Hand-over after my visit to the toy brand

They sell pocket drones through toy shops and want a mini quadcopter that looks like a twin-finned fighter jet, olive with a silver cockpit. It is for children from about eight upward who fly indoors and do stunts. We build it under their label, 100,000 a year. They aim for US$8 ex works for the aircraft alone.

What they need:
- It fits their box insert: 210 mm long, 135 mm wide, 50 mm high. It weighs no more than 45 g.
- It hovers for 5 minutes on one 3.7 V cell at about 10 W, holds its height hands-off, and flips at one press for most of the charge.
- Seen from above, the propellers stay inside the body's outline, so that a wall meets the body first.
- It works with their 2.4 GHz handset at 30 m.
- It charges from their USB lead without being opened. The lead gives 4.2 V and ends in a keyed two-pin BT2.0 plug, pins at 2.0 mm.
- No wiring shows from above. It has lights for flying at dusk.

Children are hard on it. They ask for:
- a landing at 100 g;
- a tilted landing with 8 N on one point underneath;
- 10 N on a wing tip and 20 N on the nose, against a wall;
- a 30 N thumb on the power control;
- a 20 N push on the charging plug.

It is sold under the electric toy standard EN 62115. The cell may be reached only with a tool, and whatever holds its compartment shut must not come loose and get lost.

Their service desk must be able to change a worn motor or a tired cell without soldering.

How it is made, and by whom, is open.

---

**Weight, lift and 10 watts**

Everything starts from weight. I set 35 g as the target, but adding up the pieces gives about 40.5 g: mouldings 18, motors 10, cell 7.5, the rest 5. I size the lift for that, so each rotor carries about 10 g in a hover. A flip needs about twice the weight, so each rotor should reach 0.21 N: 4 × 0.21 / 0.397 = 2.12.

Ideal hover power falls as propeller diameter grows. Four 36 mm propellers need 2.5 W in theory, so 10 W allows an overall efficiency of 25%. In the same body, 30 mm propellers would need 36/30 = 1.2 times as much, or 12 W.

Filling the box does not help. A body 1.125 times larger takes 40 mm propellers, but its mouldings grow by 1.27, to 23 g. The craft then weighs about 45.5 g, which is over the limit, and hovers on about 7% more power. I stay at 36 mm, in a body about 185 × 120 × 41 mm.

**Four holes in a jet**

The usual X layout puts two rotors abreast at the front. With 39 mm openings and their walls, the forebody would be about 82 mm wide, and the jet would become a plate. In a plus layout, one rotor sits behind the cockpit, one in each wing and one ahead of the nozzles. The fuselage beside the front opening is then only 50 mm wide.

The shafts stand at x = ±40 on the centreline and at y = ±31 in the wings, 2 mm aft of the middle. The propeller discs stay at least 6 mm inside the outline. The tips clear the openings by about 1.7 mm.

**Brushed motors, straight onto the propellers**

Brushless motors would last longer, but each needs a three-phase bridge of six switches where a brushed one needs one. At US$8 that decides it. Gears would add a pinion, a wheel and a shaft at every rotor, and this body has no room for larger propellers to repay them.

I take a 7 × 16.5 mm coreless motor with a 0.8 mm shaft in two sleeve bearings. Full thrust needs about 0.75 mN·m at 41,000 rpm, which the motor gives at 1.5 A. Stalled, it gives 2.4 mN·m. A hover needs about 0.099/0.21 × 0.75 = 0.35 mN·m. Shaft power at full thrust is 3.2 W against an ideal 1.9 W. That asks 60% of the propeller, which is optimistic at this size and must be tested.

**The cell under the middle**

The long nose looks like the place for the cell. But 7.5 g moved 87 mm forward shifts the balance by 16 mm, and the front rotor would then need nearly all its thrust just to hover. So the cell lies flat between the four openings, centred 2 mm aft. The balance still falls about 3 mm ahead of the rotors' centre. The front rotor therefore carries some 3 g more than the rear one.

The cell holds 260 mAh at 30C, so it can give 7.8 A against 6 A for four motors at full power. A hover draws 2.7 A: 0.9 × 0.26 / 2.7 = 0.087 h, or 5.2 minutes.

**One frame takes the knocks**

Motors hung from the thin upper skin would show their leads and load the wings. Instead, one lower frame carries motor cups, arms, legs, board and cell. Each arm is an open channel 4.4 mm wide that deepens toward its root. The arms run on over the cell as two crossed beams.

The worst case is 8 N under the outer edge of a cup's foot, 3.6 mm beyond the shaft. Where the root starts to flare, the lever is 16.8 + 3.6 = 20.4 mm and the section's second moment about 21 mm⁴, so the stress is 8 × 20.4 × 2.4 / 21 = 19 MPa. Polypropylene yields near 30 MPa. ABS would be stiffer, but it is about 17% heavier, or 2 to 3 g over the mouldings, and PP bends where ABS cracks.

**Skin, cockpit and button**

The upper shell is PP too. Its wings are 0.8 mm thick with a border raised by 0.35 mm, and seven screws from below hold it.

In the wings, the propeller tips turn about 2 mm above the skin, where a finger laid on the wing would reach them. So each opening has a rim that rises to 28 mm above the floor wherever the skin is lower. That is over 1 mm above the tips. Ahead of the front propeller the rim dips to pass under the canopy, and is still more than 0.5 mm above the tips. The four rims add about 0.9 g. The canopy is a separate ABS piece, because silver paint holds on ABS and peels from PP.

The power button lies flush with the back, so a thumb stops on the shell after the switch's 0.25 mm travel. The crossed beams stand right under the switch.

**Leads, board and lights**

Each motor's two leads leave under the can, climb a slot in the cup and run in the arm's channel. The motor's cap carries a strip that covers them. At the root they rise through a notch in the board's edge and end in a 3 A plug pressed in from above. Soldered leads would be cheaper, but the service desk could not change a motor.

The board carries the inertial sensor, a barometer under foam, the radio with a 31 mm quarter-wave wire, and four lights behind arches above the arm roots. A jammed motor draws about 4 A. The controller cuts all four within 0.1 s, with a resettable fuse behind it. It also adds up the four currents and holds them within the 7.8 A that the cell can give.

The charging socket opens in the belly. Two ribs under the deck back the board there: 20 N on 4.5 mm² is 4.4 MPa.

**Tools for 100,000 a year**

At this volume every plastic piece is injection moulded, with walls mostly of 0.75 to 1.2 mm and about 1° of draft. The price asks for simple tools. The frame's slots run out downward and the caps' clips are open loops, so neither needs a slide. Only the shell has one, for the nozzle bores. Propellers are nylon, which fills a 0.22 mm trailing edge. The foam pads are die-cut.

**Assembly and service**

1. Press the motors into their cups, lay in the leads and snap on the caps.
2. Screw down the finished board and press in the motor plugs.
3. Fit canopy and button to the shell, close it on the frame and drive seven screws.
4. Press on the propellers, matching one pip or two to the arm.
5. Plug in the cell, lay it in and screw on the cover.

To change a motor, unplug the cell, take off the propeller, shell and cap, pull the plug and lift the motor out with its leads. The cup is open on that side over its full height.

**Check against the brief**

- Size: met, about 185 × 120 × 41 mm against 210 × 135 × 50 mm.
- Mass: met by estimate, about 40.5 g against 45 g; to be weighed.
- 5 minutes at 10 W: 5.2 minutes by the sum above; to be tested.
- Flips: missed for most of the charge. Thrust is 2.12 times the weight on a full cell but an estimated 1.7 times on a half-spent one, and a flip needs about twice. Before release, the motors need a faster winding: the front rotor carries 11.5 g, so on the half-spent cell it needs more than 2 × 11.5 / (1.7 × 10) = 1.35 times the thrust. On a full cell the four would then draw at least 1.35 × 6 = 8.1 A, so the controller's limit of 7.8 A will hold them back; what is left of the 5.2 minutes has to be worked out, and the flips are to be tested within that limit. The front rotor has the least in hand.
- Height hold, 30 m range and lights: to be tested. To work with the brand's handset, the radio needs its protocol, which we have to ask for.
- Propellers inside the outline: met, by 6 mm. Where the skin is lower than the blades, the rims round the openings stand above them. Their height against a child's finger and their gap to the blades when a cup tilts have to be tested.
- Charging lead: its keyed BT2.0 socket opens in the belly, so the craft stays shut. The fit isn't shown yet: the housing's size is an estimate, and socket and opening must be checked against the brand's plug. The ribs stand the 20 N push; the deck above them and the solder joints are to be tested.
- Hidden wiring: met from above. At a low angle, the ends of the motor leads may be seen through the light arches.
- Landing at 100 g: to be tested. It puts about 3.2 N on each arm, less than the tilted landing does.
- 8 N under a cup: the arm stands it, at under two thirds of yield by the sum above; the beams and walls beyond its root are to be tested. The cup also tilts, and by estimate a blade may just touch the shell. Before release the arm must be made stiffer, or the opening wider, until the blade clears.
- Wing tip at 10 N and nose at 20 N: to be tested.
- 30 N thumb: to be tested. The shell takes most of it, and the beams back the board under the switch. A pen point driven into the button with all 30 N could crack a capacitor on the board, so the board's layout must keep capacitors away from the switch.
- Cell behind a tool: met, with two screws. A 1.25 mm hole in the cover is to keep their 1.4 mm thread from dropping out. The thread has cut its way in through that hole, so its hold has to be tested, and the hole made narrower if a screw comes out. EN 62115 as a whole is to be tested.
- Motor and cell changed without soldering: met.
- US$8: not costed. Brushed motors, PP and tools almost without slides serve it.

The model doesn't yet have the faster motor winding, nor the stiffer arm or wider opening.

design.py (build123d, millimetres) builds the pieces and their assembly, and ends with product, the parts list, where each made piece names the folder of its shop programs. Its other words: bodies: what moves as one, the first standing still; joins: how the copies of a body hold; joints: a tree, each at 0 in the pose drawn; holds_by: the pair that keeps a setting, or hand, or load; stops: copies that meet at the end of a range; cables: drawn only; order: each copy with the way it comes from, and how far; show: about six seconds of the product at work; yearly: how many are made in a year; spec: the ratings, loads, sizes and flows of such a product; drives: what moves each axis; balances: it walks, flies, swims or balances. Part 1 of 2:

FILE: design.py
"""Toy stunt quadcopter shaped like a fighter jet: four direct-drive rotors in a plus layout.

x runs toward the tail, y toward the right wing, z up from the floor.
"""
import math
from bisect import bisect
from functools import cache
from itertools import accumulate

from build123d import *


# ---------------------------------------------------------------- rotors and levels
ROTOR_X, WING_ROTOR_X, WING_ROTOR_Y = 40, 2, 31
# name: shaft x, y; direction of its arm toward the body; angle of its blades; hand (A turns clockwise from above)
ROTORS = {
    "front": (-ROTOR_X, 0, 0, 77, "A"),
    "left": (WING_ROTOR_X, -WING_ROTOR_Y, 90, 46, "B"),
    "rear": (ROTOR_X, 0, 180, 103, "A"),
    "right": (WING_ROTOR_X, WING_ROTOR_Y, 270, 97, "B"),
}
SHAFTS = [rotor[:2] for rotor in ROTORS.values()]
DUCT_R = 19.6
SEAM = 21  # where the shell meets the frame
NOSE_SEAM = 19.6  # the same along the nose's chine
BELLY = 14.5  # underside of the frame and its arms
WALL = 0.75
DECK_WALL = 0.9
NOSE_WALL = 0.8
WING_T, BORDER_RISE = 0.8, 0.35  # wings and tailplanes, and their raised border
DRAFT = 1
SLOPE = math.tan(math.radians(DRAFT))
FLOOR = BELLY + WALL
PLAY = 0.15  # a side, between mouldings that locate each other

# ---------------------------------------------------------------- upper shell
# x, height at the edges, height of the crown
DECK = [(-70, 24.2, 25.6), (-45, 24.1, 27.2), (-18, 24.1, 28.7), (14, 23.9, 28.9), (36, 23.3, 26.4), (60, 22.9, 23.8), (88, 22.9, 23)]
# y, share of the crown's rise
CROWN = [(0, 1), (7, 0.9), (12, 0.64), (17, 0.28), (22, 0.07), (28, 0), (36, 0), (48, 0), (62, 0), (76, 0)]
# right halves of outlines, from the nose aft
WINGS = [(-36, 0), (-36, 22.6), (-6.4, 60.1), (17, 59.1), (33.4, 26.6), (48.7, 39.3), (66.4, 38.6), (73, 23.3), (64, 16.8), (64, 0)]
FUSELAGE = [(-65, 0), (-64.5, 6), (-63.2, 9.6), (-67, 17.6), (-45, 24.8), (-34, 25.3), (-14, 24.8), (12, 17), (18, 20.3), (28, 27.4), (33.6, 25.3), (36.2, 17), (36.2, 0)]
BORDER = [(-36, 25), (-27.3, 25), (-24.2, 28.2), (-21.2, 25.2), (-21.2, 36.4), (-7, 54), (15, 53.5), (29.2, 25.4), (39.5, 25.4), (51.5, 35), (63.6, 34.6), (68.6, 24.2), (75, 24.2)]  # its inner edge
SHOULDER_Z = 30  # the intakes' sides lean in toward this outline
SHOULDER = [(-63, 0), (-62.5, 5), (-61.6, 9.2), (-65.8, 16.6), (-45, 23.8), *FUSELAGE[5:]]
CORNER_R, WING_CORNER_R = 1.2, 1.5
EDGE_R = 0.4
DUCT_WAIST = 22.2  # the openings are narrowest here
WING_RIM_Z = 21.8  # lower edge of the lip round the wing openings
RIM_TOP = 28  # a rim round each opening stands higher than the blades
# x, half width at the chine, crest, fullness of the section, keel
NOSE = [(-111.8, 0.4, 19.9, 2, 19.2), (-111.5, 1, 20.2, 2, 18.8), (-110.6, 1.7, 20.6, 2, 18.4), (-109, 2.4, 21.1, 2, 18.1), (-104, 4, 22.5, 2, 17.8), (-98, 5.6, 23.9, 2, 17.5),
        (-90, 7.3, 25.2, 2.1, 17.1), (-82, 8.7, 27.3, 2.2, 16.8), (-72, 9.8, 28.2, 2.1, 16.6), (-56, 10.7, 28.6, 1.9, 16.4)]
KEEL_FULL = 2
NOSE_ROOM_FROM = 3  # the nose is hollow from this row on
# fin sections: height, leading edge, trailing edge, thickness
FIN = [(22.4, 34.8, 57.4, 3), (37.1, 41.4, 55.2, 2.1), (41.1, 43.2, 49.8, 1.9)]
FIN_Y = 23.3
FIN_CORE = [(21, 37.4, 55.4, 1.5), (31.5, 41, 54.6, 1)]
NOZZLE_Y, NOZZLE_Z, NOZZLE_R, NOZZLE_END_R, NOZZLE_BLEND_R = 6.4, 22.3, 5, 4.3, 3
NOZZLE_FROM, PETALS_FROM, NOZZLE_END = 53, 64.5, 70.6
NOZZLE_BORE_R = 3.3
PETALS, PETAL_GAP, PETAL_DEPTH = 14, 0.6, 0.25
LINE_W, LINE_DEPTH = 0.45, 0.25
# engraved panel lines of the right half
PANEL_LINES = [
    [(-33, 22.4), (-43.5, 22.4), (-56, 18.4)],
    [(-56.9, 21.6), (-54.4, 12.6)],
    [(-61.5, 20), (-59.9, 14.2)],
    [(-65.2, 12.3), (-55.3, 15.8)],
    [(-60.6, 13.9), (-55.6, 10.9)],
    [(-21.3, 25.2), (-24.2, 28.2), (-30, 22.4), (-24.6, 16), (-18.3, 22), (-21.3, 25.2)],
    [(29.4, 25), (32.8, 17.4)],
    [(-19, 0), (-19, 6.3), (-20.2, 11), (-19.1, 21.2)],
    [(-19, 6.3), (-13.2, 6.3), (-14, 11), (-13.2, 19.6)],
    [(-6.8, 0), (-6.8, 10.4), (-13.9, 10.4)],
    [(-6.8, 7.2), (-0.4, 7.2)],
    [(-0.4, 2.8), (-0.4, 12.2)],
    [(8.7, 0), (8.7, 6.3), (-0.4, 6.3)],
    [(-0.4, 9.6), (13.7, 9.6)],
    [(8.7, 3.5), (21.5, 3.5)],
    [(14, 3.5), (13.3, 15.8)],
    [(13.5, 11.7), (25.2, 11.7)],
    [(29.8, 16.1), (17.8, 16.1), (24.3, 26.4), (31.4, 16.8)],
    [(69.2, 23), (60.5, 23), (56, 17.4)],
    [(47.5, 31.3), (59.5, 31.3)],
]
NOSE_LINES = [
    [(-105.6, 0), (-105.5, 1.4), (-104.6, 2.3), (-98.5, 3.7), (-90.6, 5.4), (-89.4, 5.1), (-89.3, 4.3), (-90.5, 2.2), (-91, 0)],
    [(-97.5, 0), (-97.3, 1.1), (-96.5, 1.9), (-95.4, 2.2), (-93.7, 2.1), (-93.5, 0)],
]
RECESSES = [(-60.8, 11.3), (-60.8, -11.3), (-15.3, 0), (15.3, 0), (33, 21.9), (33, -21.9)]
RECESS_D, PIP_D = 1.9, 0.8
DIMPLES, DIMPLE_D = [(60, 22.5), (64.1, 21.4)], 1.1  # on each tailplane
ARCH_W, ARCH_TOP = 2.6, 23  # the lights shine out above each arm's root

# ---------------------------------------------------------------- canopy and button
CANOPY_X, CANOPY_Z, CANOPY_RAKE = -90, 25.2, 4  # its seat starts here and rises aft
CANOPY_SEAT = Plane((CANOPY_X, 0, CANOPY_Z), z_dir=(-math.sin(math.radians(CANOPY_RAKE)), 0, math.cos(math.radians(CANOPY_RAKE))))
# x, half width, crest
CANOPY = [(-90.1, 0.7, 25.5), (-89.6, 1.8, 25.9), (-88.4, 3, 26.6), (-86, 4.3, 27.8), (-82, 5.5, 29.7), (-75, 6, 32.2), (-67, 5.7, 33.2), (-58, 4.9, 32.9)]
CANOPY_FULL = 2.2
CANOPY_ROOM_FROM = 3
CANOPY_GAP = 0.3  # its tail stands back from the opening
CANOPY_WALL = 0.95
PEGS = [(-82, 0), (-66, 0)]
PEG_D, PEG_END = 1.8, 24
CANOPY_SCREW, CANOPY_SCREW_Z, CANOPY_PILOT_TOP = (-74, 0), 25.2, 31.2
BUTTON_X, BUTTON_D, BUTTON_TOP = -0.9, 6.1, 29.4  # flush with the crown of the back, on which a thumb stops
BUTTON_PLAY = 0.12
BUTTON_LIFT = 0.5  # free above its ears, so that the shell never holds the switch down
COLLAR_Z, EAR_TOP, EAR_W, EAR_T, STEM_D = 25.4, 26.6, 1.4, 0.9, 1.8
SYMBOL_R, SYMBOL_GAP = 2, 1.6

# ---------------------------------------------------------------- screws: pan-head tapping screws 1.4 x 5
SCREW_D, SCREW_L, HEAD_D, HEAD_H = 1.4, 5, 2.7, 1.16
PILOT_D, CLEAR_D, BOSS_D, POCKET_D, TIP_ROOM = 1.1, 1.7, 3, 3.2, 0.55
SHELL_SCREWS = [(-89, 0), *[(x, side * y) for x, y in ((-58, 17.2), (-24.5, 19.8), (24, 17.8)) for side in (-1, 1)]]
HEAD_SEAT, BOSS_Z, SPIGOT = 18.3, 19.1, 0.8
CAPTIVE_L, NECK_D, NECK_L = 6.5, 1, 3.5  # the battery cover's screws are necked, and stay in it

# ---------------------------------------------------------------- lower frame
UNDERSIDE = [(-64.4, 0), (-63.8, 6), (-62.4, 9.2), (-65.6, 15.7), (-45, 22.4), (-34, 22.9), (-14, 22.4), (13, 14.6), (19.4, 17.9), (28, 25.4), (33.2, 24.4), (35.2, 16.8), (35.2, 0)]
ARM_W, ARM_SEAM, ARM_ROOT_SEAM = 4.4, 17.9, 19.2  # the channel deepens toward its root; the cap's strip lies on it
ARM_END = DUCT_R + WALL
FLARE_L, FLARE_W = 3, 1  # each side of an arm blends into the opening's wall
CHANNEL_W = 2
POD_R, POD_FOOT_R, POD_BOTTOM = 4.4, 3.6, 1.2
SLOT_W, SLOT_TOP, SLOT_ANGLE = 2.4, 15, 60
LEDGE_R, RIB_GRIP, CAP_GRIP, LEAD_IN = 2.9, 0.09, 0.05, 0.3
SEAT_R, SEAT_TOP_R, RIB_W, RIB_L = 3.52, 3.68, 1.8, 2.8
LEAD_SLOT_FROM, LEAD_SLOT_END = 0.8, 6
CAP_TOP, CAP_TOP_R, CAP_SHOULDER, CAP_HOLE_D = 21.5, 3.1, 19.6, 3
CAP_ROOM = 0.35  # over the can, for its length's tolerance
CAP_WINDOWS, CAP_WINDOW_W, CAP_WINDOW_R = 4, 2.2, 2.5
# each cap's two clips, the bulges on a pod's sides: loops that snap over ramped lugs
CLIP_Y, CLIP_T, CLIP_W, CLIP_END, CLIP_BAR = POD_R + 0.02, 1.1, 3.4, 10.3, 1
LUG_W, LUG_Y, LUG_Z, LUG_H = 1.1, POD_R + 0.5, CLIP_END + CLIP_BAR + PLAY, 2.2
MARKS, MARK_PITCH, MARK_H, BLADE_MARK_R, ARM_MARK_R = {"A": 1, "B": 2}, 1.5, 0.2, 5, 8
# legs: x, y, and the outside as radius and height from the ball of the foot upward
NOSE_LEG = (-69.3, 0, [(2.6, 2.6), (3.3, 3.8), (3.7, 8), (4, 17.4)])
MAIN_LEG = (30.4, 21.4, [(2, 2), (2.9, 10), (3.1, 15.1)])
LEGS = [NOSE_LEG, MAIN_LEG, (MAIN_LEG[0], -MAIN_LEG[1], MAIN_LEG[2])]

# ---------------------------------------------------------------- battery bay
COVER_L, COVER_W, COVER_BOTTOM, COVER_R = 40.6, 22.4, 7.5, 1.5
CELL_X, CELL_L, CELL_W, CELL_T, CELL_HEAD = 2, 32, 17, 7.5, 2  # pouch cell 751730, with its protection board taped to the aft end
CELL_Z, CELL_ROOM = COVER_BOTTOM + WALL, 0.5
BAY_FROM, BAY_TO, BAY_W = -19, CELL_X + CELL_L / 2 + CELL_ROOM, CELL_W + 2 * CELL_ROOM
ROOF_Z, SPINE_W, BUTTRESS, HAUNCH = 16.8, 4.6, 1.8, 1.3  # the arms run on over the cell as a cross of two beams, which carries the board
STOP_T, STOP_W, STOP_Z = 0.9, 4, 13.3  # a ramped stop at each end of the cell
LIP_T, LIP_H, LIP_L, LIP_RAMP = 1.1, 1.5, 1.8, 0.6  # a ramped lip leads in each corner of the cover
CRADLE_X, CRADLE_H = 7, 2.8  # ramped ribs in the cover centre the cell
COVER_SCREWS = [(-16.5, -13), (16.5, 13)]
LOBE_D, LOBE_Z, CAPTIVE_HOLE = 3.4, 10.9, 1.25  # the cover's screw lobes
PAD_L, PAD_W, PAD_T, PAD_R = 20, 10, 1.5, 1  # squeezed between cell and beams, it lets the cell swell

# ---------------------------------------------------------------- flight board
BOARD_Z, BOARD_T, BOARD_L, BOARD_W, BOARD_R, BOARD_GAP = 20.6, 0.8, 39.4, 30.4, 3, 1.3
BOARD_TOP = BOARD_Z + BOARD_T
BOARD_SCREWS = [(-16.5, 11.8), (16.5, -11.8)]
BOARD_PINS = COVER_SCREWS  # on the posts that the cover is screwed to
PIN_D, PIN_H = 1.4, 1.4
NOTCH_DEPTH, NOTCH_W, NOTCH_SHIFT = 3.2, 2.8, 0.4  # from each opening's face: the motor's leads rise here
# motor sockets, Molex Pico-EZmate 78171-0002, plugged from above: in from the opening's face, beside the arm, and to which side for each hand
SOCKET_IN, SOCKET_BESIDE, SOCKET_SIDE = 3.6, 6.3, {"A": 1, "B": -1}
PICO_PITCH, PICO_W, PICO_L, PICO_H, PICO_FLOOR = 1.2, 4.2, 4.5, 1.4, 0.3
PICO_PLUG_W, PICO_PLUG_L, PICO_PLUG_H, PICO_WIRE_Z, PICO_BLADE = 3.3, 3.9, 1.3, 0.8, (0.25, 1, 0.9)
# battery socket, BT2.0 with two 1.0 pins, under the board; its plug has a ribbed boot that the leads leave sideways; the housings' sizes are estimates
BT_AT = (-16.8, -5.6)
BT_PITCH, BT_HOLE, BT_W, BT_T, BT_H, BT_PLUG_IN, BT_PLUG_OUT, BT_RIBS = 2, 1.1, 6, 3.8, 6, 4.8, 6, 4
# charging socket: the cell's half of a BT2.0, under the board and open in the belly, for the USB charging lead; its key faces inboard, and its poles lie as on the cell's plug
CHARGE_AT, CHARGE_WAY, CHARGE_PLAY = (-18.8, 16), 270, 0.2
CHARGE_LOBE = (3.6, 2.1)  # the board reaches so far ahead of it, and beyond it
# ribs under the deck stand on the board and take the push of the two plugs
BACKING = [*[(CHARGE_AT[0] + side * 2.5, CHARGE_AT[1]) for side in (-1, 1)], (BT_AT[0] + 1.9, BT_AT[1])]
BACKING_L = 3
SWITCH_L, SWITCH_W, SWITCH_BODY_H, SWITCH_H, SWITCH_TRAVEL, PLUNGER_D = 4.2, 3.2, 1.7, 2.5, 0.25, 2.2  # PTS810 pattern
BAROMETER_AT, FOAM_W, FOAM_T = (12.8, 0), 6, 2.5  # the sensor sinks into the foam, which is drawn unsqueezed
FOAM_RING_R, FOAM_RING_Z, FOAM_RING_TOP = 2.6, BOARD_TOP + 0.74 * FOAM_T, 27.8  # a ring under the deck squeezes the foam
AERIAL_AT, AERIAL_WAY, AERIAL_D, AERIAL_HOLE, AERIAL_L, AERIAL_H = (-13, -6.4), 4, 0.6, 0.5, 31, 4  # a quarter wave at 2.4 GHz
PLUG_GRIP = 0.03

# ---------------------------------------------------------------- motors and propellers
MOTOR_D, MOTOR_L, MOTOR_TOP, MOTOR_NOSE_D, MOTOR_NOSE_H, MOTOR_RECESS = 7, 16.5, 20.4, 2.5, 0.5, 0.4
SHAFT_D, SHAFT_OUT, SHAFT_GRIP = 0.8, 6, 0.03
MOTOR_RPM = 41000  # with its propeller, at 3.7 V
HUB_Z, HUB_R, HUB_FOOT_R, HUB_BALL_Z = 21.9, 2.9, 2.4, 27.3
HUB_CORE_R, HUB_BOSS_R = 1.8, 1  # cored out from below, round the shaft's boss
HUB_BAND_Z = 24.5  # the hub is straight from here to the ball, where the blades join it
# blade sections: radius; leading edge across and up; trailing edge across and up; thickness, which ends at the least that the mould fills
BLADE = [(1.5, 1.3, 26.8, -1, 25.5, 0.8), (4, 1.8, 26.9, -2, 24.8, 0.7), (6.5, 2.1, 27, -3.1, 24.2, 0.6), (9, 2.2, 26.9, -3.7, 24.1, 0.6),
         (12, 2.1, 26.7, -3.3, 24.6, 0.55), (15, 1.7, 26.5, -2.5, 25.2, 0.55), (17.9, 1, 26.3, -1.3, 25.7, 0.55)]
AEROFOIL = [(0.04, 0.6), (0.15, 0.95), (0.4, 1), (0.65, 0.95), (0.85, 0.75)]  # share of the chord, share of the thickness
TRAILING_T, CAMBER = 0.22, 0.06

LOW, HIGH = (Align.CENTER, Align.CENTER, Align.MIN), (Align.CENTER, Align.CENTER, Align.MAX)
AHEAD = (Align.MIN, Align.CENTER, Align.MIN)


# ================================================================ shapes that the pieces share
def level(z):
    return Plane.XY.offset(z)


def arm_places(z=0):
    """At each shaft, with +x along its arm toward the body."""
    return [Location((x, y, z), (0, 0, way)) for x, y, way, *_ in ROTORS.values()]


def socket_places():
    """On the board, beside each arm's root, with +y the way that the leads run into the plug."""
    sides = [SOCKET_SIDE[rotor[-1]] for rotor in ROTORS.values()]
    return [place * Location((DUCT_R + SOCKET_IN, side * SOCKET_BESIDE), 90 - 90 * side) for place, side in zip(arm_places(BOARD_TOP), sides)]


def outline(half, z, radius=CORNER_R, inset=0):
    """A symmetric outline from its right half, with round corners."""
    corners = [(x, -y) for x, y in half] + [(x, y) for x, y in reversed(half) if y]
    with BuildSketch(level(z)) as sketch:
        Polygon(*corners, align=None)
        if inset:
            offset(amount=-inset, kind=Kind.INTERSECTION)
        if radius:
            fillet([v for v in sketch.vertices() if is_corner(v, sketch.edges())], radius)
    return sketch.sketch


def is_corner(vertex, edges):
    first, second = [e.tangent_at(0) for e in edges if vertex.distance_to(e) < 1e-6]
    return first.cross(second).length > 0.01


def spun(profile):
    """A solid of revolution about z, from the radius and height of its outside, bottom to top."""
    with BuildPart() as part:
        with BuildSketch(Plane.XZ):
            Polygon((0, profile[0][1]), *profile, (0, profile[-1][1]), align=None)
        revolve(axis=Axis.Z)
    return part.part


def cone(radius, z, to, lean=SLOPE):
    """A drafted round body that has this radius at z and grows by lean toward the height to."""
    return spun(sorted([(radius, z), (radius + lean * abs(to - z), to)], key=lambda p: p[1]))


def arch(x, half, base, crest, full):
    """A section across x that stands on base and rises (or hangs) to crest; full: 2 is an ellipse."""
    rise, lean = crest - base, min(3 * SLOPE * abs(crest - base), half / 2)
    turns = [k * math.pi / 200 for k in range(201)]
    ups = [abs(math.sin(t)) ** (2 / full) if 0 < k < 200 else 0 for k, t in enumerate(turns)]
    fine = [Vector(x, (half - lean * up) * math.copysign(abs(math.cos(t)) ** (2 / full), math.cos(t)), base + rise * up) for t, up in zip(turns, ups)]
    run = [0, *accumulate((b - a).length for a, b in zip(fine, fine[1:]))]
    spots = [(bisect(run, s := run[-1] * k / 8) - 1, s) for k in range(1, 8)]
    points = [fine[0], *(fine[i] + (fine[i + 1] - fine[i]) * ((s - run[i]) / (run[i + 1] - run[i])) for i, s in spots), fine[-1]]
    ways = [Vector(0, -lean - abs(half) / 8, way * rise).normalized() * (run[-1] / 8) for way in (1, -1)]
    curve = Edge.make_spline(points, ways, parameters=list(range(9)), scale=False)
    return Face(Wire([curve, Edge.make_line(points[-1], points[0])]))


def even(rows, count):
    """Rows at even steps, on curves that pass through the given ones and never overshoot them."""
    steps = [math.dist(a[:3], b[:3]) for a, b in zip(rows, rows[1:])]
    rates = [[(v - u) / h for u, v in zip(a, b)] for a, b, h in zip(rows, rows[1:], steps)]
    slopes = [rates[0], *([2 * p * q / (p + q) if p * q > 0 else 0 for p, q in zip(a, b)] for a, b in zip(rates, rates[1:])), rates[-1]]
    out = []
    for i in range(count):
        s, k = i * sum(steps) / (count - 1), 0
        while k < len(steps) - 1 and s > steps[k]:
            s, k = s - steps[k], k + 1
        t, h = s / steps[k], steps[k]
        out.append([(1 + 2 * t) * (1 - t) ** 2 * a + t * (1 - t) ** 2 * h * p + t * t * (3 - 2 * t) * b + t * t * (t - 1) * h * q for a, b, p, q in zip(rows[k], rows[k + 1], slopes[k], slopes[k + 1])])
    return out


def fairing(rows):
    """A smooth body along x through rows of x, half width, crest, fullness and base."""
    with BuildPart() as part:
        loft([arch(x, half, base, crest, full) for x, half, crest, full, base in even(rows, 24)])
    return part.part


@cache
def deck(drop=0):
    """All that lies under the upper surface of back, wings and tail, lowered by drop."""
    sections = []
    across = [(-y, share) for y, share in CROWN[:0:-1]] + CROWN
    for x, edge, crown in DECK:
        points = [Vector(x, y, edge + (crown - edge) * share - drop) for y, share in across]
        top = Edge.make_spline(points, parameters=[y for y, _ in across])
        corners = [points[-1], Vector(x, points[-1].Y, 0), Vector(x, points[0].Y, 0), points[0]]
        sections.append(Face(Wire([top, *(Edge.make_line(a, b) for a, b in zip(corners, corners[1:]))])))
    with BuildPart() as part:
        loft(sections)
    return part.part


@cache
def upper_nose(wall=0):
    """The nose above its chine; with a wall, the room inside it."""
    if not wall:
        return fairing([(x, half, crest, full, NOSE_SEAM) for x, half, crest, full, _ in NOSE])
    with BuildPart() as room:
        add(fairing([(x, half - wall, crest - wall, full, NOSE_SEAM - 0.1) for x, half, crest, full, _ in NOSE[NOSE_ROOM_FROM:]]))
        split(bisect_by=CANOPY_SEAT.offset(-wall), keep=Keep.BOTTOM)
    return room.part


@cache
def lower_nose(wall=0):
    """The nose below its chine; with a wall, the room inside it, open upward."""
    if not wall:
        return fairing([(x, half, keel, KEEL_FULL, NOSE_SEAM) for x, half, _, _, keel in NOSE])
    with BuildPart() as room:
        add(fairing([(x, half - 1.4 * wall, keel + wall, KEEL_FULL, NOSE_SEAM + 0.1) for x, half, _, _, keel in NOSE[NOSE_ROOM_FROM:]]))
    return room.part


def band(line, width):
    """The corners to the left and to the right of a polyline."""
    points = [Vector(*p) for p in line]
    sides = [Vector(0, 0, 1).cross(b - a).normalized() for a, b in zip(points, points[1:])]
    mitres = [(a + b) * (width / 2 / (1 + a.dot(b))) for a, b in zip([sides[0], *sides], [*sides, sides[-1]])]
    return [p + m for p, m in zip(points, mitres)], [p - m for p, m in zip(points, mitres)]


def panel_line(line):
    """A band LINE_W wide along an open or closed polyline."""
    left, right = band(line, LINE_W)
    with BuildSketch() as sketch:
        if line[0] == line[-1]:
            inner, outer = sorted((left, right), key=lambda side: sum((a - b).length for a, b in zip(side, side[1:])))
            Polygon(*outer[1:-1], align=None)
            Polygon(*inner[1:-1], align=None, mode=Mode.SUBTRACT)
        else:
            Polygon(*right, *left[::-1], align=None)
    return sketch.sketch


def engraving(lines, under, recesses=(), dimples=()):
    """The panel lines of both halves, as deep as the body under lies below the surface."""
    with BuildPart() as part:
        with BuildSketch(level(NOSE_SEAM)):
            for line in lines:
                other = [(x, -y) for x, y in line]
                if line[0][1] == 0 and line[-1][1] == 0:  # a panel across the middle
                    add(panel_line(line + other[-2:0:-1] + line[:1]))
                elif line[0][1] == 0:  # a line across the middle
                    add(panel_line(other[:0:-1] + line[1:]))
                else:
                    add([panel_line(line), panel_line(other)])
            for place in recesses:
                with Locations(place):
                    Circle(RECESS_D / 2)
                    Circle(PIP_D / 2, mode=Mode.SUBTRACT)
            for x, y in dimples:
                with Locations((x, y), (x, -y)):
                    Circle(DIMPLE_D / 2)
        extrude(amount=SHOULDER_Z - NOSE_SEAM)
        add(under, mode=Mode.SUBTRACT)
    return part.part


# ================================================================ upper shell
def fin(sections):
    with BuildPart() as part:
        for z, lead, trail, thick in sections:
            with BuildSketch(level(z)), Locations(((lead + trail) / 2, 0)):
                RectangleRounded(trail - lead, thick, 0.45 * thick)
        loft(ruled=True)
    return part.part


def fin_places():
    return [Location((0, side * FIN_Y)) for side in (-1, 1)]


def nozzle_blend():
    """The fillets in which the two nozzles run out into the deck."""
    top, reach = DECK[-2][1] + 0.1, NOZZLE_Y + NOZZLE_R + NOZZLE_BLEND_R + 1
    with BuildPart() as part:
        with BuildSketch(Plane.YZ.offset(NOZZLE_FROM + 1)) as section:
            with Locations((-NOZZLE_Y, NOZZLE_Z), (NOZZLE_Y, NOZZLE_Z)):
                Circle(NOZZLE_R - 0.15)
            with Locations((0, top)):
                Rectangle(2 * reach, top - NOZZLE_Z, align=(Align.CENTER, Align.MAX))
            corners = section.vertices().filter_by(lambda v: abs(v.Y - top) < 1e-4 and abs(v.X) < reach - 0.1)
            inner = corners.filter_by(lambda v: abs(v.X) < NOZZLE_Y)
            fillet([v for v in corners if v not in inner], NOZZLE_BLEND_R)
        extrude(amount=WINGS[-1][0] - 2 * EDGE_R - NOZZLE_FROM - 1)
    return part.part


def nozzle():
    """Along x, with its ribbed cone."""
    taper = math.degrees(math.atan2(NOZZLE_R - NOZZLE_END_R, NOZZLE_END - PETALS_FROM))
    with BuildPart() as part:
        add(spun([(NOZZLE_R, NOZZLE_FROM), (NOZZLE_R, PETALS_FROM), (NOZZLE_END_R, NOZZLE_END)]))
        fillet(part.edges().group_by(Axis.Z)[-1], EDGE_R)
        with PolarLocations(NOZZLE_END_R - PETAL_DEPTH, PETALS, 180 / PETALS), Locations(Location((0, 0, NOZZLE_END), (0, -taper, 0))):
            Box(2, PETAL_GAP, 2 * (NOZZLE_END - PETALS_FROM) - 1.5, align=(Align.MIN, Align.CENTER, Align.CENTER), mode=Mode.SUBTRACT)
    return part.part.rotate(Axis.Y, 90)


def nozzle_places():
    return [Location((0, side * NOZZLE_Y, NOZZLE_Z)) for side in (-1, 1)]


@cache
def nozzle_bores():
    """Open aft, and closed by the wall of the rear opening."""
    with BuildPart() as part:
        with Locations(*nozzle_places()):
            add(cone(NOZZLE_BORE_R, NOZZLE_END + 1, NOZZLE_FROM, -SLOPE).rotate(Axis.Y, 90))
        with Locations((ROTOR_X, 0, 0)):
            Cylinder(DUCT_R + DECK_WALL, SHOULDER_Z, align=LOW, mode=Mode.SUBTRACT)
    return part.part


def duct_rims():
    """Still unbored; the front one dips under the canopy's seat."""
    with BuildPart() as rims:
        with Locations(SHAFTS[0]):
            add(cone(DUCT_R + WALL, RIM_TOP, DUCT_WAIST))
        split(bisect_by=CANOPY_SEAT, keep=Keep.BOTTOM)
        with Locations(*SHAFTS[1:]):
            add(cone(DUCT_R + WALL, RIM_TOP, DUCT_WAIST))
    return rims.part


def shell_duct():
    return spun([(DUCT_R + 10 * SLOPE, DUCT_WAIST - 10), (DUCT_R, DUCT_WAIST), (DUCT_R + 15 * SLOPE, DUCT_WAIST + 15)])


def fuselage_footprint():
    """Under the seam the frame takes over from the nose."""
    with BuildPart() as part:
        extrude(outline(FUSELAGE, SEAM), amount=NOSE_SEAM - SEAM - 1)
    return part.part


def shell_hollow(wall, roof):
    """The hollow of fuselage and nose, inside walls and a roof of these thicknesses."""
    with BuildPart() as room:
        loft([outline(FUSELAGE, SEAM - 0.5, 0, wall), outline(SHOULDER, SHOULDER_Z, 0, wall + 0.2)], ruled=True)
        add(deck(roof), mode=Mode.INTERSECT)
        add(upper_nose(roof * NOSE_WALL / DECK_WALL))
    return room.part


def shell_room():
    """The hollow, less what stands in it: duct walls, screw bosses, the canopy's seats, the foam's ring, the button's collar, the ribs behind the sockets."""
    with BuildPart() as room:
        add(shell_hollow(WALL, DECK_WALL))
        with Locations(*SHAFTS):
            add(cone(DUCT_R + WALL, NOSE_SEAM - 1, SHOULDER_Z), mode=Mode.SUBTRACT)
        with Locations(*SHELL_SCREWS):
            add(cone(BOSS_D / 2, BOSS_Z - 1, SHOULDER_Z), mode=Mode.SUBTRACT)
        with Locations(*PEGS):
            add(cone(PEG_D / 2 + PLAY + WALL, PEG_END, SHOULDER_Z), mode=Mode.SUBTRACT)
        with Locations(BAROMETER_AT):
            add(cone(FOAM_RING_R, FOAM_RING_Z, SHOULDER_Z), mode=Mode.SUBTRACT)
        with Locations(CANOPY_SCREW):
            add(cone(POCKET_D / 2, CANOPY_SCREW_Z, SHOULDER_Z), mode=Mode.SUBTRACT)
        with Locations((BUTTON_X, 0)):
            add(cone(BUTTON_D / 2 + BUTTON_PLAY + WALL, COLLAR_Z, SHOULDER_Z), mode=Mode.SUBTRACT)
        with BuildSketch(level(BOARD_TOP)), Locations(*BACKING):
            Rectangle(WALL, BACKING_L)
        extrude(amount=SHOULDER_Z - BOARD_TOP, taper=-0.6 * DRAFT, mode=Mode.SUBTRACT)
    return room.part


def light_arches():
    """Open downward, in the wall of each opening above its arm."""
    with BuildPart() as one:
        with BuildSketch(Plane.YZ.offset(DUCT_R - 0.5)), Locations((0, ARCH_TOP)):
            SlotOverall(2 * ARCH_W, ARCH_W, rotation=90, align=(Align.MAX, Align.CENTER))
        extrude(amount=WALL + 1)
    return [place * one.part for place in arm_places()]


def wing_border():
    """The raised band along the edges of wings and tailplanes."""
    beyond = WINGS[2][1] + 1
    with BuildPart() as border:
        extrude(outline(WINGS, SEAM, WING_CORNER_R), amount=SHOULDER_Z - SEAM)
        add(deck(-BORDER_RISE), mode=Mode.INTERSECT)
        fillet(border.faces().filter_by(lambda f: f.normal_at().Z > 0.9).sort_by(SortBy.AREA)[-1].edges(), EDGE_R)
        add(deck(WING_T - BORDER_RISE), mode=Mode.SUBTRACT)
        with BuildSketch(level(SEAM)):
            Polygon(*BORDER, (BORDER[-1][0], beyond), (BORDER[0][0], beyond), align=None)
            mirror(about=Plane.XZ)
        extrude(amount=SHOULDER_Z - SEAM, dir=(0, 0, 1), mode=Mode.INTERSECT)
    return border.part


def seat_z(x):
    return CANOPY_Z + (x - CANOPY_X) * math.tan(math.radians(CANOPY_RAKE))


def shell_holes():
    with BuildPart() as holes:
        with Locations(*SHELL_SCREWS):
            add(spun([(PILOT_D / 2 + 0.2, BOSS_Z), (PILOT_D / 2 + 0.03, BOSS_Z + 0.2), (PILOT_D / 2 - 0.02, HEAD_SEAT + SCREW_L + TIP_ROOM)]))
        bore = PEG_D / 2 + PLAY
        for x, y in PEGS:
            with Locations((x, y)):
                add(spun([(bore, SEAM), (bore, seat_z(x) - LEAD_IN), (bore + 2 * LEAD_IN, seat_z(x) + LEAD_IN)]))
        with Locations((*CANOPY_SCREW, SEAM)):
            Cylinder(CLEAR_D / 2, SHOULDER_Z - SEAM, align=LOW)
        with Locations(BAROMETER_AT):
            add(cone(FOAM_RING_R - WALL, FOAM_RING_Z, FOAM_RING_TOP, -SLOPE))
        # the button's guide, with two slots whose roofs keep its ears in
        with Locations((BUTTON_X, 0)):
            add(cone(BUTTON_D / 2 + BUTTON_PLAY, COLLAR_Z, SHOULDER_Z, -SLOPE))
        with Locations((BUTTON_X, 0, SEAM)):
            Box(2 * BUTTON_D, EAR_W + 2 * BUTTON_PLAY, EAR_TOP + BUTTON_LIFT - SEAM, align=LOW)
        add(light_arches())
        with Locations(*fin_places()):
            add(fin(FIN_CORE))
    return holes.part


@cache
def make_upper_shell():
    with BuildPart() as nose:
        add(upper_nose())
        add(engraving(NOSE_LINES, Pos(0, 0, -LINE_DEPTH) * upper_nose()), mode=Mode.SUBTRACT)
        split(bisect_by=CANOPY_SEAT, keep=Keep.BOTTOM)
        add(fuselage_footprint(), mode=Mode.SUBTRACT)
    with BuildPart() as tail:
        add(nozzle_blend())
        with Locations(*nozzle_places()):
            add(nozzle())
        with Locations(*fin_places()):
            add(fin(FIN))
    with BuildPart() as shell:
        # wings and tailplanes, the fuselage and the lips round the openings, all under one crowned surface
        extrude(outline(WINGS, SEAM, WING_CORNER_R), amount=SHOULDER_Z - SEAM)
        add(deck(WING_T), mode=Mode.SUBTRACT)
        loft([outline(FUSELAGE, SEAM), outline(SHOULDER, SHOULDER_Z)], ruled=True)
        for name, bottom in (("left", WING_RIM_Z), ("right", WING_RIM_Z), ("rear", SEAM)):
            with Locations((*ROTORS[name][:2], bottom)):
                Cylinder(DUCT_R + DECK_WALL, SHOULDER_Z - bottom, align=LOW)
        add(deck(), mode=Mode.INTERSECT)
        fillet(shell.faces().filter_by(lambda f: f.normal_at().Z > 0.9).sort_by(SortBy.AREA)[-1].edges(), EDGE_R)
        add(wing_border())
        add([nose.part, tail.part])
        add(engraving(PANEL_LINES, deck(LINE_DEPTH), RECESSES, DIMPLES), mode=Mode.SUBTRACT)
        add(duct_rims())  # after the panel lines, which would notch them
        with Locations(*SHAFTS):
            add(shell_duct(), mode=Mode.SUBTRACT)
        add(shell_room(), mode=Mode.SUBTRACT)
        with Locations(*SHELL_SCREWS):  # the bosses' ends reach into the frame's towers
            add(spun([(BOSS_D / 2 - LEAD_IN, BOSS_Z), (BOSS_D / 2, BOSS_Z + LEAD_IN), (BOSS_D / 2 + 0.03, SEAM + 0.5)]))
        add([shell_holes(), nozzle_bores()], mode=Mode.SUBTRACT)
    return shell.part


def canopy_body(wall=0):
    """From a little under its seat, and cut off by the front opening; with a wall, the room inside it."""
    rows = CANOPY[CANOPY_ROOM_FROM:] if wall else CANOPY
    with BuildPart() as part:
        add(fairing([(x, half - wall, crest - wall, CANOPY_FULL, seat_z(x) - 0.1) for x, half, crest in rows]))
        with Locations((-ROTOR_X, 0)):
            add(cone(DUCT_R + CANOPY_GAP + wall, CANOPY_Z, CANOPY_Z + 10, 2 * SLOPE), mode=Mode.SUBTRACT)
    return part.part


def make_canopy():
    with BuildPart() as canopy:
        add(canopy_body())
        split(bisect_by=CANOPY_SEAT, keep=Keep.TOP)
        add(canopy_body(CANOPY_WALL), mode=Mode.SUBTRACT)
        for x, y in PEGS:
            with BuildPart(mode=Mode.PRIVATE) as peg:
                with Locations((x, y)):
                    add(cone(PEG_D / 2, seat_z(x), CANOPY_Z + 10))
                add(Pos(0, 0, -CANOPY_WALL / 2) * canopy_body(), mode=Mode.INTERSECT)
                with Locations((x, y)):
                    add(spun([(PEG_D / 2 - LEAD_IN, PEG_END), (PEG_D / 2, PEG_END + LEAD_IN), (PEG_D / 2, seat_z(x))]))
            add(peg.part)
        with BuildPart(mode=Mode.PRIVATE) as boss:
            with Locations(CANOPY_SCREW):
                add(cone(BOSS_D / 2, CANOPY_Z, CANOPY_Z + 10))
            add(Pos(0, 0, -CANOPY_WALL / 2) * canopy_body(), mode=Mode.INTERSECT)
            split(bisect_by=CANOPY_SEAT, keep=Keep.TOP)
        add(boss.part)
        with Locations(CANOPY_SCREW):
            add(cone(PILOT_D / 2 + 0.03, CANOPY_Z, CANOPY_PILOT_TOP, -0.6 * SLOPE), mode=Mode.SUBTRACT)
    return canopy.part


def make_power_button():
    foot, stem_end = EAR_TOP - EAR_T, BOARD_TOP + SWITCH_H
    with BuildPart() as button:
        add(cone(BUTTON_D / 2, foot, BUTTON_TOP, -SLOPE))
        fillet(button.edges().group_by(Axis.Z)[-1], 0.2)
        with Locations((0, 0, foot)):
            Box(BUTTON_D + 2 * DECK_WALL, EAR_W, EAR_T, align=LOW)
        add(cone(BUTTON_D / 2 - WALL, foot, BUTTON_TOP - DECK_WALL, -SLOPE), mode=Mode.SUBTRACT)
        add(cone(STEM_D / 2, stem_end, BUTTON_TOP - DECK_WALL))
        # the power symbol: a ring, open aft, and a bar
        with BuildSketch(level(BUTTON_TOP)):
            Circle(SYMBOL_R + LINE_W / 2)
            Circle(SYMBOL_R - LINE_W / 2, mode=Mode.SUBTRACT)
            Rectangle(BUTTON_D, SYMBOL_GAP, align=(Align.MIN, Align.CENTER), mode=Mode.SUBTRACT)
            Rectangle(SYMBOL_R + LINE_W / 2, LINE_W, align=(Align.MIN, Align.CENTER))
        extrude(amount=-LINE_DEPTH, mode=Mode.SUBTRACT)
    return button.part


# ================================================================ lower frame
def leg(profile, wall=0):
    """A post on a ball foot; with a wall, its core."""
    ball = profile[0][1]
    rows = [(r - wall, z) for r, z in profile]
    if wall:
        rows.append((rows[-1][0] + SLOPE * 2, rows[-1][1] + 2))
    with BuildPart() as part:
        with BuildSketch(Plane.XZ):
            with BuildLine():
                RadiusArc((0, ball - rows[0][0]), rows[0], -rows[0][0])
                Polyline(*rows, (0, rows[-1][1]), (0, ball - rows[0][0]))
            make_face()
        revolve(axis=Axis.Z)
    return part.part


def pod_bore():
    """The motor's seat: a ledge, and a drafted bore with three crush ribs; under it the room where the leads turn."""
    ledge, grip = MOTOR_TOP - MOTOR_L, (MOTOR_D - RIB_GRIP) / 2
    with BuildPart() as bore:
        add(spun([(SEAT_R, ledge), (SEAT_TOP_R, ARM_SEAM)]))
        with BuildSketch(level(ledge)), PolarLocations(POD_R - 1, 3, 60):
            Rectangle(2, RIB_W)
        extrude(amount=ARM_SEAM - ledge, taper=DRAFT, mode=Mode.SUBTRACT)
        add(spun([(LEDGE_R - 0.3, POD_BOTTOM + WALL), (LEDGE_R, ledge), (grip, ledge), (grip, ledge + RIB_L), (grip + 0.14, ARM_SEAM)]))
    return bore.part


def under_strip():
    """About a shaft: all that lies under the seam between the arm and its cap."""
    with BuildPart() as part:
        with BuildSketch(Plane.XZ):
            Polygon((-2 * POD_R, 0), (ARM_END + 1, 0), (ARM_END + 1, ARM_ROOT_SEAM), (ARM_END, ARM_ROOT_SEAM), (POD_R, ARM_SEAM), (-2 * POD_R, ARM_SEAM), align=None)
        extrude(amount=2 * POD_R, both=True)
    return part.part


def arm_and_pod():
    """About its shaft, the arm along +x: a beam that flares at its root, and a slotted cup with two lugs."""
    half, end = ARM_W / 2 - SLOPE * (ARM_SEAM - BELLY), DUCT_R + WALL / 4
    with BuildPart() as part:
        with BuildSketch(level(BELLY)):
            side = [(0, half), (end - FLARE_L, half), (end - FLARE_L / 2.5, half + FLARE_W / 3), (end - WALL / 3, half + FLARE_W), (end, half + FLARE_W)]
            Polygon(*[(x, -y) for x, y in side], *side[::-1], align=None)
        extrude(amount=ARM_ROOT_SEAM - BELLY, taper=-DRAFT)
        add(under_strip(), mode=Mode.INTERSECT)
        add(spun([(POD_FOOT_R, POD_BOTTOM), (POD_R - 0.18, MOTOR_TOP - MOTOR_L - 0.3), (POD_R, ARM_SEAM)]))
        fillet(part.edges().group_by(Axis.Z)[0], 0.8)
        with BuildSketch(Plane.YZ):
            Polygon((POD_R - 0.3, LUG_Z), (LUG_Y, LUG_Z), (LUG_Y, LUG_Z + 0.5), (POD_R + 0.07, LUG_Z + LUG_H), (POD_R + 0.01, ARM_SEAM), (POD_R - 0.3, ARM_SEAM), align=None)
            mirror(about=Plane.YZ)
        extrude(amount=LUG_W / 2, both=True)
        add(pod_bore(), mode=Mode.SUBTRACT)
        for angle in (180 - SLOT_ANGLE, 180 + SLOT_ANGLE):
            add(pod_slot(SLOT_TOP, LEDGE_R - 0.7, POD_R + 1, SLOT_W / 3).rotate(Axis.Z, angle), mode=Mode.SUBTRACT)
        add(pod_slot(FLOOR + 0.5, LEAD_SLOT_FROM, LEAD_SLOT_END), mode=Mode.SUBTRACT)
    return part.part


def pod_slot(top, start, end, radius=0):
    """A slot through the cup's wall that runs out downward."""
    with BuildPart() as part:
        with BuildSketch(Plane.YZ.offset(start)) as section:
            Trapezoid(SLOT_W + top * SLOPE, top, 90 - DRAFT, align=(Align.CENTER, Align.MIN))
            if radius:
                fillet(section.vertices().group_by(Axis.Y)[-1], radius)
        extrude(amount=end - start)
    return part.part


def frame_duct(wall=0):
    return cone(DUCT_R + wall - SLOPE, SEAM + 1, 0)


def posts():
    return BOARD_SCREWS + BOARD_PINS


@cache
def frame_hollow(wall):
    """The hollow of tub, nose and legs inside walls of this thickness."""
    lean = wall / (SEAM - BELLY)
    at_floor = [(a + (x - a) * lean, b + (y - b) * lean) for (a, b), (x, y) in zip(UNDERSIDE, FUSELAGE)]
    with BuildPart() as room:
        loft([outline(at_floor, BELLY + wall, 0, 1.07 * wall), outline(FUSELAGE, SEAM, 0, 1.07 * wall)], ruled=True)
        add(lower_nose(wall))
        extrude(lower_nose(wall).faces().sort_by(Axis.Z)[-1], amount=SEAM - NOSE_SEAM, dir=(0, 0, 1))
        for x, y, profile in LEGS:
            with Locations((x, y)):
                add(leg(profile, wall))
        with Locations(*SHAFTS):
            add(frame_duct(wall), mode=Mode.SUBTRACT)
    return room.part


def root_notch(start):
    """Along an arm from start: the notch in the duct's wall that takes a motor cap's root."""
    with BuildPart() as part:
        with BuildSketch(Plane.YZ.offset(start)), Locations((0, ARM_SEAM - 1)):
            Trapezoid(ARM_W + 2 * PLAY, SEAM - ARM_SEAM + 2, 90 + DRAFT, align=(Align.CENTER, Align.MIN))
        extrude(amount=ARM_END + PLAY - start)
        add(under_strip(), mode=Mode.SUBTRACT)
    return part.part


def spine():
    """Two crossed beams that join opposite arms and carry the board right under its switch."""
    with BuildPart() as beams:
        with BuildSketch(level(BELLY)):
            Rectangle(2 * ROTOR_X, SPINE_W)
            with Locations((WING_ROTOR_X, 0)):
                Rectangle(SPINE_W, 2 * WING_ROTOR_Y)
            with Locations(*arm_places()), Locations((DUCT_R, 0)):  # a buttress behind each root
                Trapezoid(SPINE_W + 2 * BUTTRESS, BUTTRESS, 45, rotation=-90, align=(Align.CENTER, Align.MIN))
        extrude(amount=BOARD_Z - BELLY, taper=0.6 * DRAFT)
        add(frame_hollow(WALL / 2), mode=Mode.INTERSECT)
    return beams.part


def channels():
    """From each cup along its arm and beam; the floor steps up over the cell, and the beams' walls run through where they cross."""
    with BuildPart() as part:
        with BuildSketch(level(FLOOR)):
            for place, shaft in zip(arm_places(), SHAFTS):
                with Locations(place):
                    Rectangle(math.dist(shaft, (WING_ROTOR_X, 0)) - SPINE_W / 2, CHANNEL_W, align=AHEAD[:2])
            with Locations((WING_ROTOR_X, 0)):
                Rectangle(CHANNEL_W, CHANNEL_W)
        extrude(amount=SEAM - FLOOR, taper=-0.6 * DRAFT)
        add(bay_opening(WALL), mode=Mode.SUBTRACT)
    return part.part


def bay_opening(wall=0):
    """Where the cell and its socket pass through the floor; with a wall, grown by so much."""
    with BuildPart() as part:
        with BuildSketch(level(BELLY)), Locations(((BAY_FROM + BAY_TO) / 2, 0)):
            RectangleRounded(BAY_TO - BAY_FROM + 2 * wall, BAY_W + 2 * wall, 0.5)
        extrude(amount=ROOF_Z - HAUNCH + wall / 2 - BELLY, taper=DRAFT)
        top = part.faces().sort_by(Axis.Z)[-1]
        size = top.bounding_box().size
        with BuildSketch(level(ROOF_Z + wall)), Locations(((BAY_FROM + BAY_TO) / 2, 0)):
            RectangleRounded(size.X - 2 * HAUNCH - wall, size.Y - 2 * HAUNCH - wall, 0.5)
        loft([top, *part.pending_faces], ruled=True)
    return part.part


def cell_stops():
    with BuildPart() as part:
        for way in (-1, 1):
            face = CELL_X + way * (CELL_L / 2 + CELL_ROOM)
            top = BELLY if way > 0 else ROOF_Z
            with BuildSketch(level(top)), Locations((face + way * STOP_T / 2, 0)):
                Rectangle(STOP_T, STOP_W)
            extrude(amount=STOP_Z - top, taper=0.6 * DRAFT)
            chamfer(part.edges().filter_by_position(Axis.Z, 0, STOP_Z).sort_by_distance((face, 0, STOP_Z))[0], STOP_T / 2)
    return part.part


def cover_lips():
    with BuildPart() as lips:
        with BuildSketch(level(BELLY)):
            add(cover_outline(-PLAY - LIP_T))
        extrude(amount=-LIP_H, taper=DRAFT)
        for z, gap in ((BELLY, PLAY), (BELLY - LIP_H / 2.5, PLAY + 0.02), (BELLY - LIP_H, PLAY + LIP_RAMP)):
            with BuildSketch(level(z)):
                add(cover_outline(-gap))
        loft(ruled=True, mode=Mode.SUBTRACT)
        with Locations((0, 0, BELLY)), GridLocations(COVER_L + LIP_L, COVER_W + LIP_L, 2, 2):
            Box(3 * LIP_L, 3 * LIP_L, LIP_H, align=HIGH, mode=Mode.INTERSECT)
    return lips.part


def charge_place(z=0):
    return Location((*CHARGE_AT, z), CHARGE_WAY)


def charge_port():
    """The opening in the belly that leads the charging lead's plug on to its socket."""
    with BuildPart() as part:
        for z, gap in ((BELLY, CHARGE_PLAY + LEAD_IN), (BELLY + LEAD_IN, CHARGE_PLAY), (FLOOR, CHARGE_PLAY)):
            with BuildSketch(level(z)), Locations(charge_place()):
                RectangleRounded(BT_T + 2 * gap, BT_W + 2 * gap, 2 * gap)
        loft(ruled=True)
    return part.part


def screw_towers():
    """As far as they stand inside the frame's skin."""
    with BuildPart() as towers:
        with Locations(*SHELL_SCREWS):
            add(cone(POCKET_D / 2 + WALL, BOSS_Z + SPIGOT, BELLY))
        add(frame_hollow(WALL / 2), mode=Mode.INTERSECT)
    return towers.part


def screw_pocket():
    seat = BOSS_D / 2 + PLAY
    return spun([(POCKET_D / 2 + 6 * SLOPE, HEAD_SEAT - 6), (POCKET_D / 2, HEAD_SEAT), (CLEAR_D / 2, HEAD_SEAT), (CLEAR_D / 2, BOSS_Z), (seat, BOSS_Z), (seat, SEAM + 1)])

@cache
def make_lower_frame():
    with BuildPart() as frame:
        loft([outline(UNDERSIDE, BELLY), outline(FUSELAGE, SEAM)], ruled=True)
        add(lower_nose())
        for x, y, profile in LEGS:
            with Locations((x, y)):
                add(leg(profile))
        with Locations(*SHAFTS):
            add(frame_duct(), mode=Mode.SUBTRACT)
        add(frame_hollow(WALL), mode=Mode.SUBTRACT)
        # arms, the beams that join them, the leads' channels, and the notches that take the caps' roots
        add(spine())
        add(bay_opening(), mode=Mode.SUBTRACT)
        with Locations(*arm_places()):
            add(arm_and_pod())
            add(root_notch(POD_R + 1), mode=Mode.SUBTRACT)
        add(channels(), mode=Mode.SUBTRACT)
        for place, rotor in zip(arm_places(BELLY), ROTORS.values()):
            with Locations(place * Location((ARM_MARK_R, 0))), GridLocations(MARK_PITCH, 0, MARKS[rotor[-1]], 1):
                Cylinder(PIP_D / 2, MARK_H, align=HIGH)
        # towers for the shell's screws: a pocket from below, a seat for the boss above
        add(screw_towers())
        with Locations(*SHELL_SCREWS):
            add(screw_pocket(), mode=Mode.SUBTRACT)
        # what locates the cell and its cover, the charging port, and the posts of board and cover
        add([cell_stops(), cover_lips()])
        add(charge_port(), mode=Mode.SUBTRACT)
        with Locations(*posts()):
            add(cone(BOSS_D / 2, BOARD_Z, FLOOR))
        with Locations(*BOARD_PINS):
            add(spun([(PIN_D / 2, BOARD_Z), (PIN_D / 2, BOARD_Z + PIN_H - LEAD_IN), (PIN_D / 2 - LEAD_IN, BOARD_Z + PIN_H)]))
        with Locations(*BOARD_SCREWS):
            add(spun([(PILOT_D / 2 - 0.05, BELLY), (PILOT_D / 2, BOARD_Z - 0.2), (PILOT_D / 2 + 0.2, BOARD_Z)]), mode=Mode.SUBTRACT)
        with Locations(*COVER_SCREWS):
            add(spun([(PILOT_D / 2 + LEAD_IN, BELLY), (PILOT_D / 2, BELLY + LEAD_IN), (PILOT_D / 2 - 0.05, BOARD_Z - 1)]), mode=Mode.SUBTRACT)
    return frame.part


def cap_hollow():
    """The seat of the can, and the shaft's hole."""
    grip, roof = (MOTOR_D - CAP_GRIP) / 2, MOTOR_TOP + CAP_ROOM
    return spun([(grip + 0.2, ARM_SEAM), (grip, ARM_SEAM + LEAD_IN), (grip, roof - 0.2), (grip - 0.2, roof), (CAP_HOLE_D / 2, roof), (CAP_HOLE_D / 2, CAP_TOP)])


def clip_window():
    """The opening of a clip, from its bar upward."""
    with BuildPart() as part:
        with BuildSketch(Plane.XZ.offset(1 - CLIP_Y)), Locations((0, CLIP_END + CLIP_BAR)):
            Trapezoid(LUG_W + 2 * PLAY, CAP_TOP - CLIP_END, 90 + 0.6 * DRAFT, align=(Align.CENTER, Align.MIN))
        extrude(amount=-CLIP_T - 2)
    return part.part


def cap_clip():
    """On the +y side: a shoulder on the cap's skirt, and a loop that hangs from it."""
    root = POD_R - 0.5
    with BuildPart() as clip:
        for z, width, face in ((ARM_SEAM, CLIP_W, CLIP_Y + CLIP_T), (CAP_SHOULDER, CLIP_W - 0.2, root + 0.1)):
            with BuildSketch(level(z)), Locations((0, root)):
                Rectangle(width, face - root, align=(Align.CENTER, Align.MIN))
        loft(ruled=True)
        with BuildSketch(level(ARM_SEAM)), Locations((0, CLIP_Y + CLIP_T / 2)):
            Rectangle(CLIP_W, CLIP_T)
        extrude(amount=CLIP_END - ARM_SEAM, taper=0.6 * DRAFT)
        add(clip_window(), mode=Mode.SUBTRACT)
    return clip.part


def make_motor_cap():
    """About its shaft: the cap over the can, its two clips, and the strip that covers the arm's channel."""
    with BuildPart() as cap:
        for x, seam in ((POD_R - 1.5, ARM_SEAM - 0.1), (ARM_END, ARM_ROOT_SEAM)):
            with BuildSketch(Plane.YZ.offset(x)) as section:
                with Locations((0, seam - 0.2)):
                    Trapezoid(ARM_W, WALL + 0.2, 90 - 3 * DRAFT, align=(Align.CENTER, Align.MIN))
                fillet(section.vertices().group_by(Axis.Y)[-1], EDGE_R)
        loft(ruled=True)
        # two posts at the root, which the shell holds down
        for side in (-1, 1):
            with BuildSketch(level(ARM_ROOT_SEAM - 0.2)), Locations((ARM_END - WALL / 2 - 0.1, side * (ARM_W + ARCH_W) / 4)):
                Rectangle(WALL + 0.2, (ARM_W - ARCH_W) / 2)
            extrude(amount=SEAM - ARM_ROOT_SEAM + 0.2, taper=DRAFT)
        add(under_strip(), mode=Mode.SUBTRACT)
        add(spun([(POD_R, ARM_SEAM), (POD_R - 0.1, CAP_SHOULDER), (POD_R - 0.3, CAP_TOP - 0.55), (CAP_TOP_R, CAP_TOP)]))
        with PolarLocations(0, 2):
            add(cap_clip())
        add(cap_hollow(), mode=Mode.SUBTRACT)
        with PolarLocations(CAP_WINDOW_R, CAP_WINDOWS, 45), Locations((0, 0, CAP_SHOULDER)):
            Box(POD_R, CAP_WINDOW_W, CAP_TOP - CAP_SHOULDER, align=AHEAD, mode=Mode.SUBTRACT)
    return cap.part


def cover_outline(inset=0):
    with BuildSketch() as sketch:
        RectangleRounded(COVER_L - 2 * inset, COVER_W - 2 * inset, COVER_R - inset)
    return sketch.sketch


def tray(wall, bottom):
    """The battery cover's drafted body, this far inside its skin."""
    with BuildPart() as part:
        with BuildSketch(level(BELLY)):
            add(cover_outline(wall))
        extrude(amount=bottom - BELLY, taper=DRAFT)
    return part.part


def lobe_bore():
    """A captive screw cuts its way through the narrow end once, and then draws back into the wide part."""
    return spun([(CAPTIVE_HOLE / 2 + 0.2, LOBE_Z), (CAPTIVE_HOLE / 2, LOBE_Z + 0.2), (CAPTIVE_HOLE / 2, LOBE_Z + WALL), (CLEAR_D / 2, LOBE_Z + WALL), (CLEAR_D / 2 + 0.05, BELLY)])


def make_battery_cover():
    """A tray that carries the cell and fits either way round; only a screwdriver opens it."""
    with BuildPart() as cover:
        add(tray(0, COVER_BOTTOM))
        fillet(cover.edges().group_by(Axis.Z)[0], 1)
        for x, y in COVER_SCREWS:
            with BuildSketch(level(BELLY)), Locations((x, y - math.copysign(LOBE_D / 2, y))):
                SlotCenterToCenter(LOBE_D, LOBE_D, rotation=90)
            extrude(amount=LOBE_Z - BELLY, taper=DRAFT)
        add(tray(WALL, CELL_Z), mode=Mode.SUBTRACT)
        foot, wall = BAY_W / 2, (COVER_W - WALL) / 2
        for x in (-CRADLE_X, CRADLE_X):
            with BuildSketch(Plane.YZ.offset(x)):
                Polygon((foot, CELL_Z), (wall, CELL_Z), (wall, CELL_Z + CRADLE_H), (foot + 0.05, CELL_Z + CRADLE_H - wall + foot), align=None)
                mirror(about=Plane.YZ)
            extrude(amount=WALL / 2, both=True)
        with Locations(*COVER_SCREWS):
            add(lobe_bore(), mode=Mode.SUBTRACT)
    return cover.part


# ================================================================ propellers
def blade_section(row, hand, lift=0):
    """Leading edge, cambered middle and trailing edge of a section; hand: 1 turns anticlockwise."""
    r, lead_y, lead_z, trail_y, trail_z, _ = row
    lead, trail = Vector(r, hand * lead_y, lead_z + lift), Vector(r, hand * trail_y, trail_z + lift)
    return lead, (lead + trail) / 2 + Vector(0, 0, CAMBER * (lead - trail).length), trail


def blade(hand):
    """Cambered aerofoils with a round nose and a fine trailing edge."""
    sections = []
    for row in BLADE:
        camber = Edge.make_spline(list(blade_section(row, hand)), parameters=[0, 1, 2])
        halves = [(along, share * row[-1] / 2) for along, share in AEROFOIL] + [(1, TRAILING_T / 2)]
        upper, lower = ([camber @ along + (camber % along).cross(Vector(side * hand, 0, 0)) * half for along, half in halves] for side in (1, -1))
        steps = [math.sqrt(along) for along, _ in halves]
        skin = Edge.make_spline([*lower[::-1], camber @ 0, *upper], parameters=[*(-step for step in steps[::-1]), 0, *steps])
        sections.append(Face(Wire([skin, Edge.make_line(upper[-1], lower[-1])])))
    with BuildPart() as part:
        loft(sections)
    return part.part


def blade_pips(hand, count):
    """On the blade's upper face, near its root."""
    inner, outer = BLADE[1:3]
    with BuildPart() as pips:
        for n in range(count):
            share = (BLADE_MARK_R + n * MARK_PITCH - inner[0]) / (outer[0] - inner[0])
            row = [a + (b - a) * share for a, b in zip(inner, outer)]
            lead, middle, trail = blade_section(row, hand)
            with Locations(middle + (lead - trail).cross(Vector(-hand, 0, 0)).normalized() * (row[-1] / 2 + MARK_H - PIP_D / 2)):
                Sphere(PIP_D / 2)
    return pips.part


def propeller(hand, pips):
    bore = (SHAFT_D - SHAFT_GRIP) / 2
    with BuildPart() as part:
        with BuildSketch(Plane.XZ):
            with BuildLine():
                Polyline((0, HUB_BALL_Z + HUB_R), (0, HUB_Z), (HUB_FOOT_R, HUB_Z), (HUB_R, HUB_BAND_Z), (HUB_R, HUB_BALL_Z))
                RadiusArc((HUB_R, HUB_BALL_Z), (0, HUB_BALL_Z + HUB_R), -HUB_R)
            make_face()
        revolve(axis=Axis.Z)
        with PolarLocations(0, 2):
            add([blade(hand), blade_pips(hand, pips)])
        add(cone(HUB_CORE_R, HUB_Z, HUB_BALL_Z, -0.6 * SLOPE), mode=Mode.SUBTRACT)
        add(cone(HUB_BOSS_R, HUB_Z, HUB_BALL_Z, 0.6 * SLOPE))
        add(spun([(bore + 0.2, HUB_Z), (bore, HUB_Z + LEAD_IN), (bore, MOTOR_TOP + SHAFT_OUT)]), mode=Mode.SUBTRACT)
    return part.part


def make_propeller_a():
    return propeller(-1, MARKS["A"])


def make_propeller_b():
    return propeller(1, MARKS["B"])


# ================================================================ board, pads and bought parts
def battery_pins(way=0, half=1):
    """x and y from a BT2.0 socket's middle, and the diameter of each hole that it stands in, plus first; half: -1 for the cell's half, whose poles mirror its mate's."""
    return [(*tuple(Vector(0, side * BT_PITCH / 2).rotate(Axis.Z, way))[:2], BT_HOLE) for side in (half, -half)]


def board_outline():
    with BuildSketch() as sketch:
        RectangleRounded(BOARD_L, BOARD_W, BOARD_R)
        with Locations((CHARGE_AT[0] - CHARGE_LOBE[0], CHARGE_AT[1] + CHARGE_LOBE[1])):
            RectangleRounded(BOARD_L / 2, BOARD_W / 2, 1, align=(Align.MIN, Align.MAX))
        with Locations(*SHAFTS):
            Circle(DUCT_R + BOARD_GAP, mode=Mode.SUBTRACT)
        for place, rotor in zip(arm_places(), ROTORS.values()):
            with Locations(place * Location((DUCT_R, SOCKET_SIDE[rotor[-1]] * NOTCH_SHIFT))):
                RectangleRounded(2 * NOTCH_DEPTH, NOTCH_W, 0.6, mode=Mode.SUBTRACT)
    return sketch.sketch


def make_flight_board():
    with BuildPart() as board:
        extrude(board_outline(), amount=BOARD_T)
        with Locations(*posts()):
            Hole(CLEAR_D / 2)
        for centre, holes in ((BT_AT, battery_pins()), (CHARGE_AT, battery_pins(CHARGE_WAY)), (AERIAL_AT, [(0, 0, AERIAL_HOLE)])):
            for x, y, d in holes:
                with Locations(centre), Locations((x, y)):
                    Hole(d / 2)
    return board.part
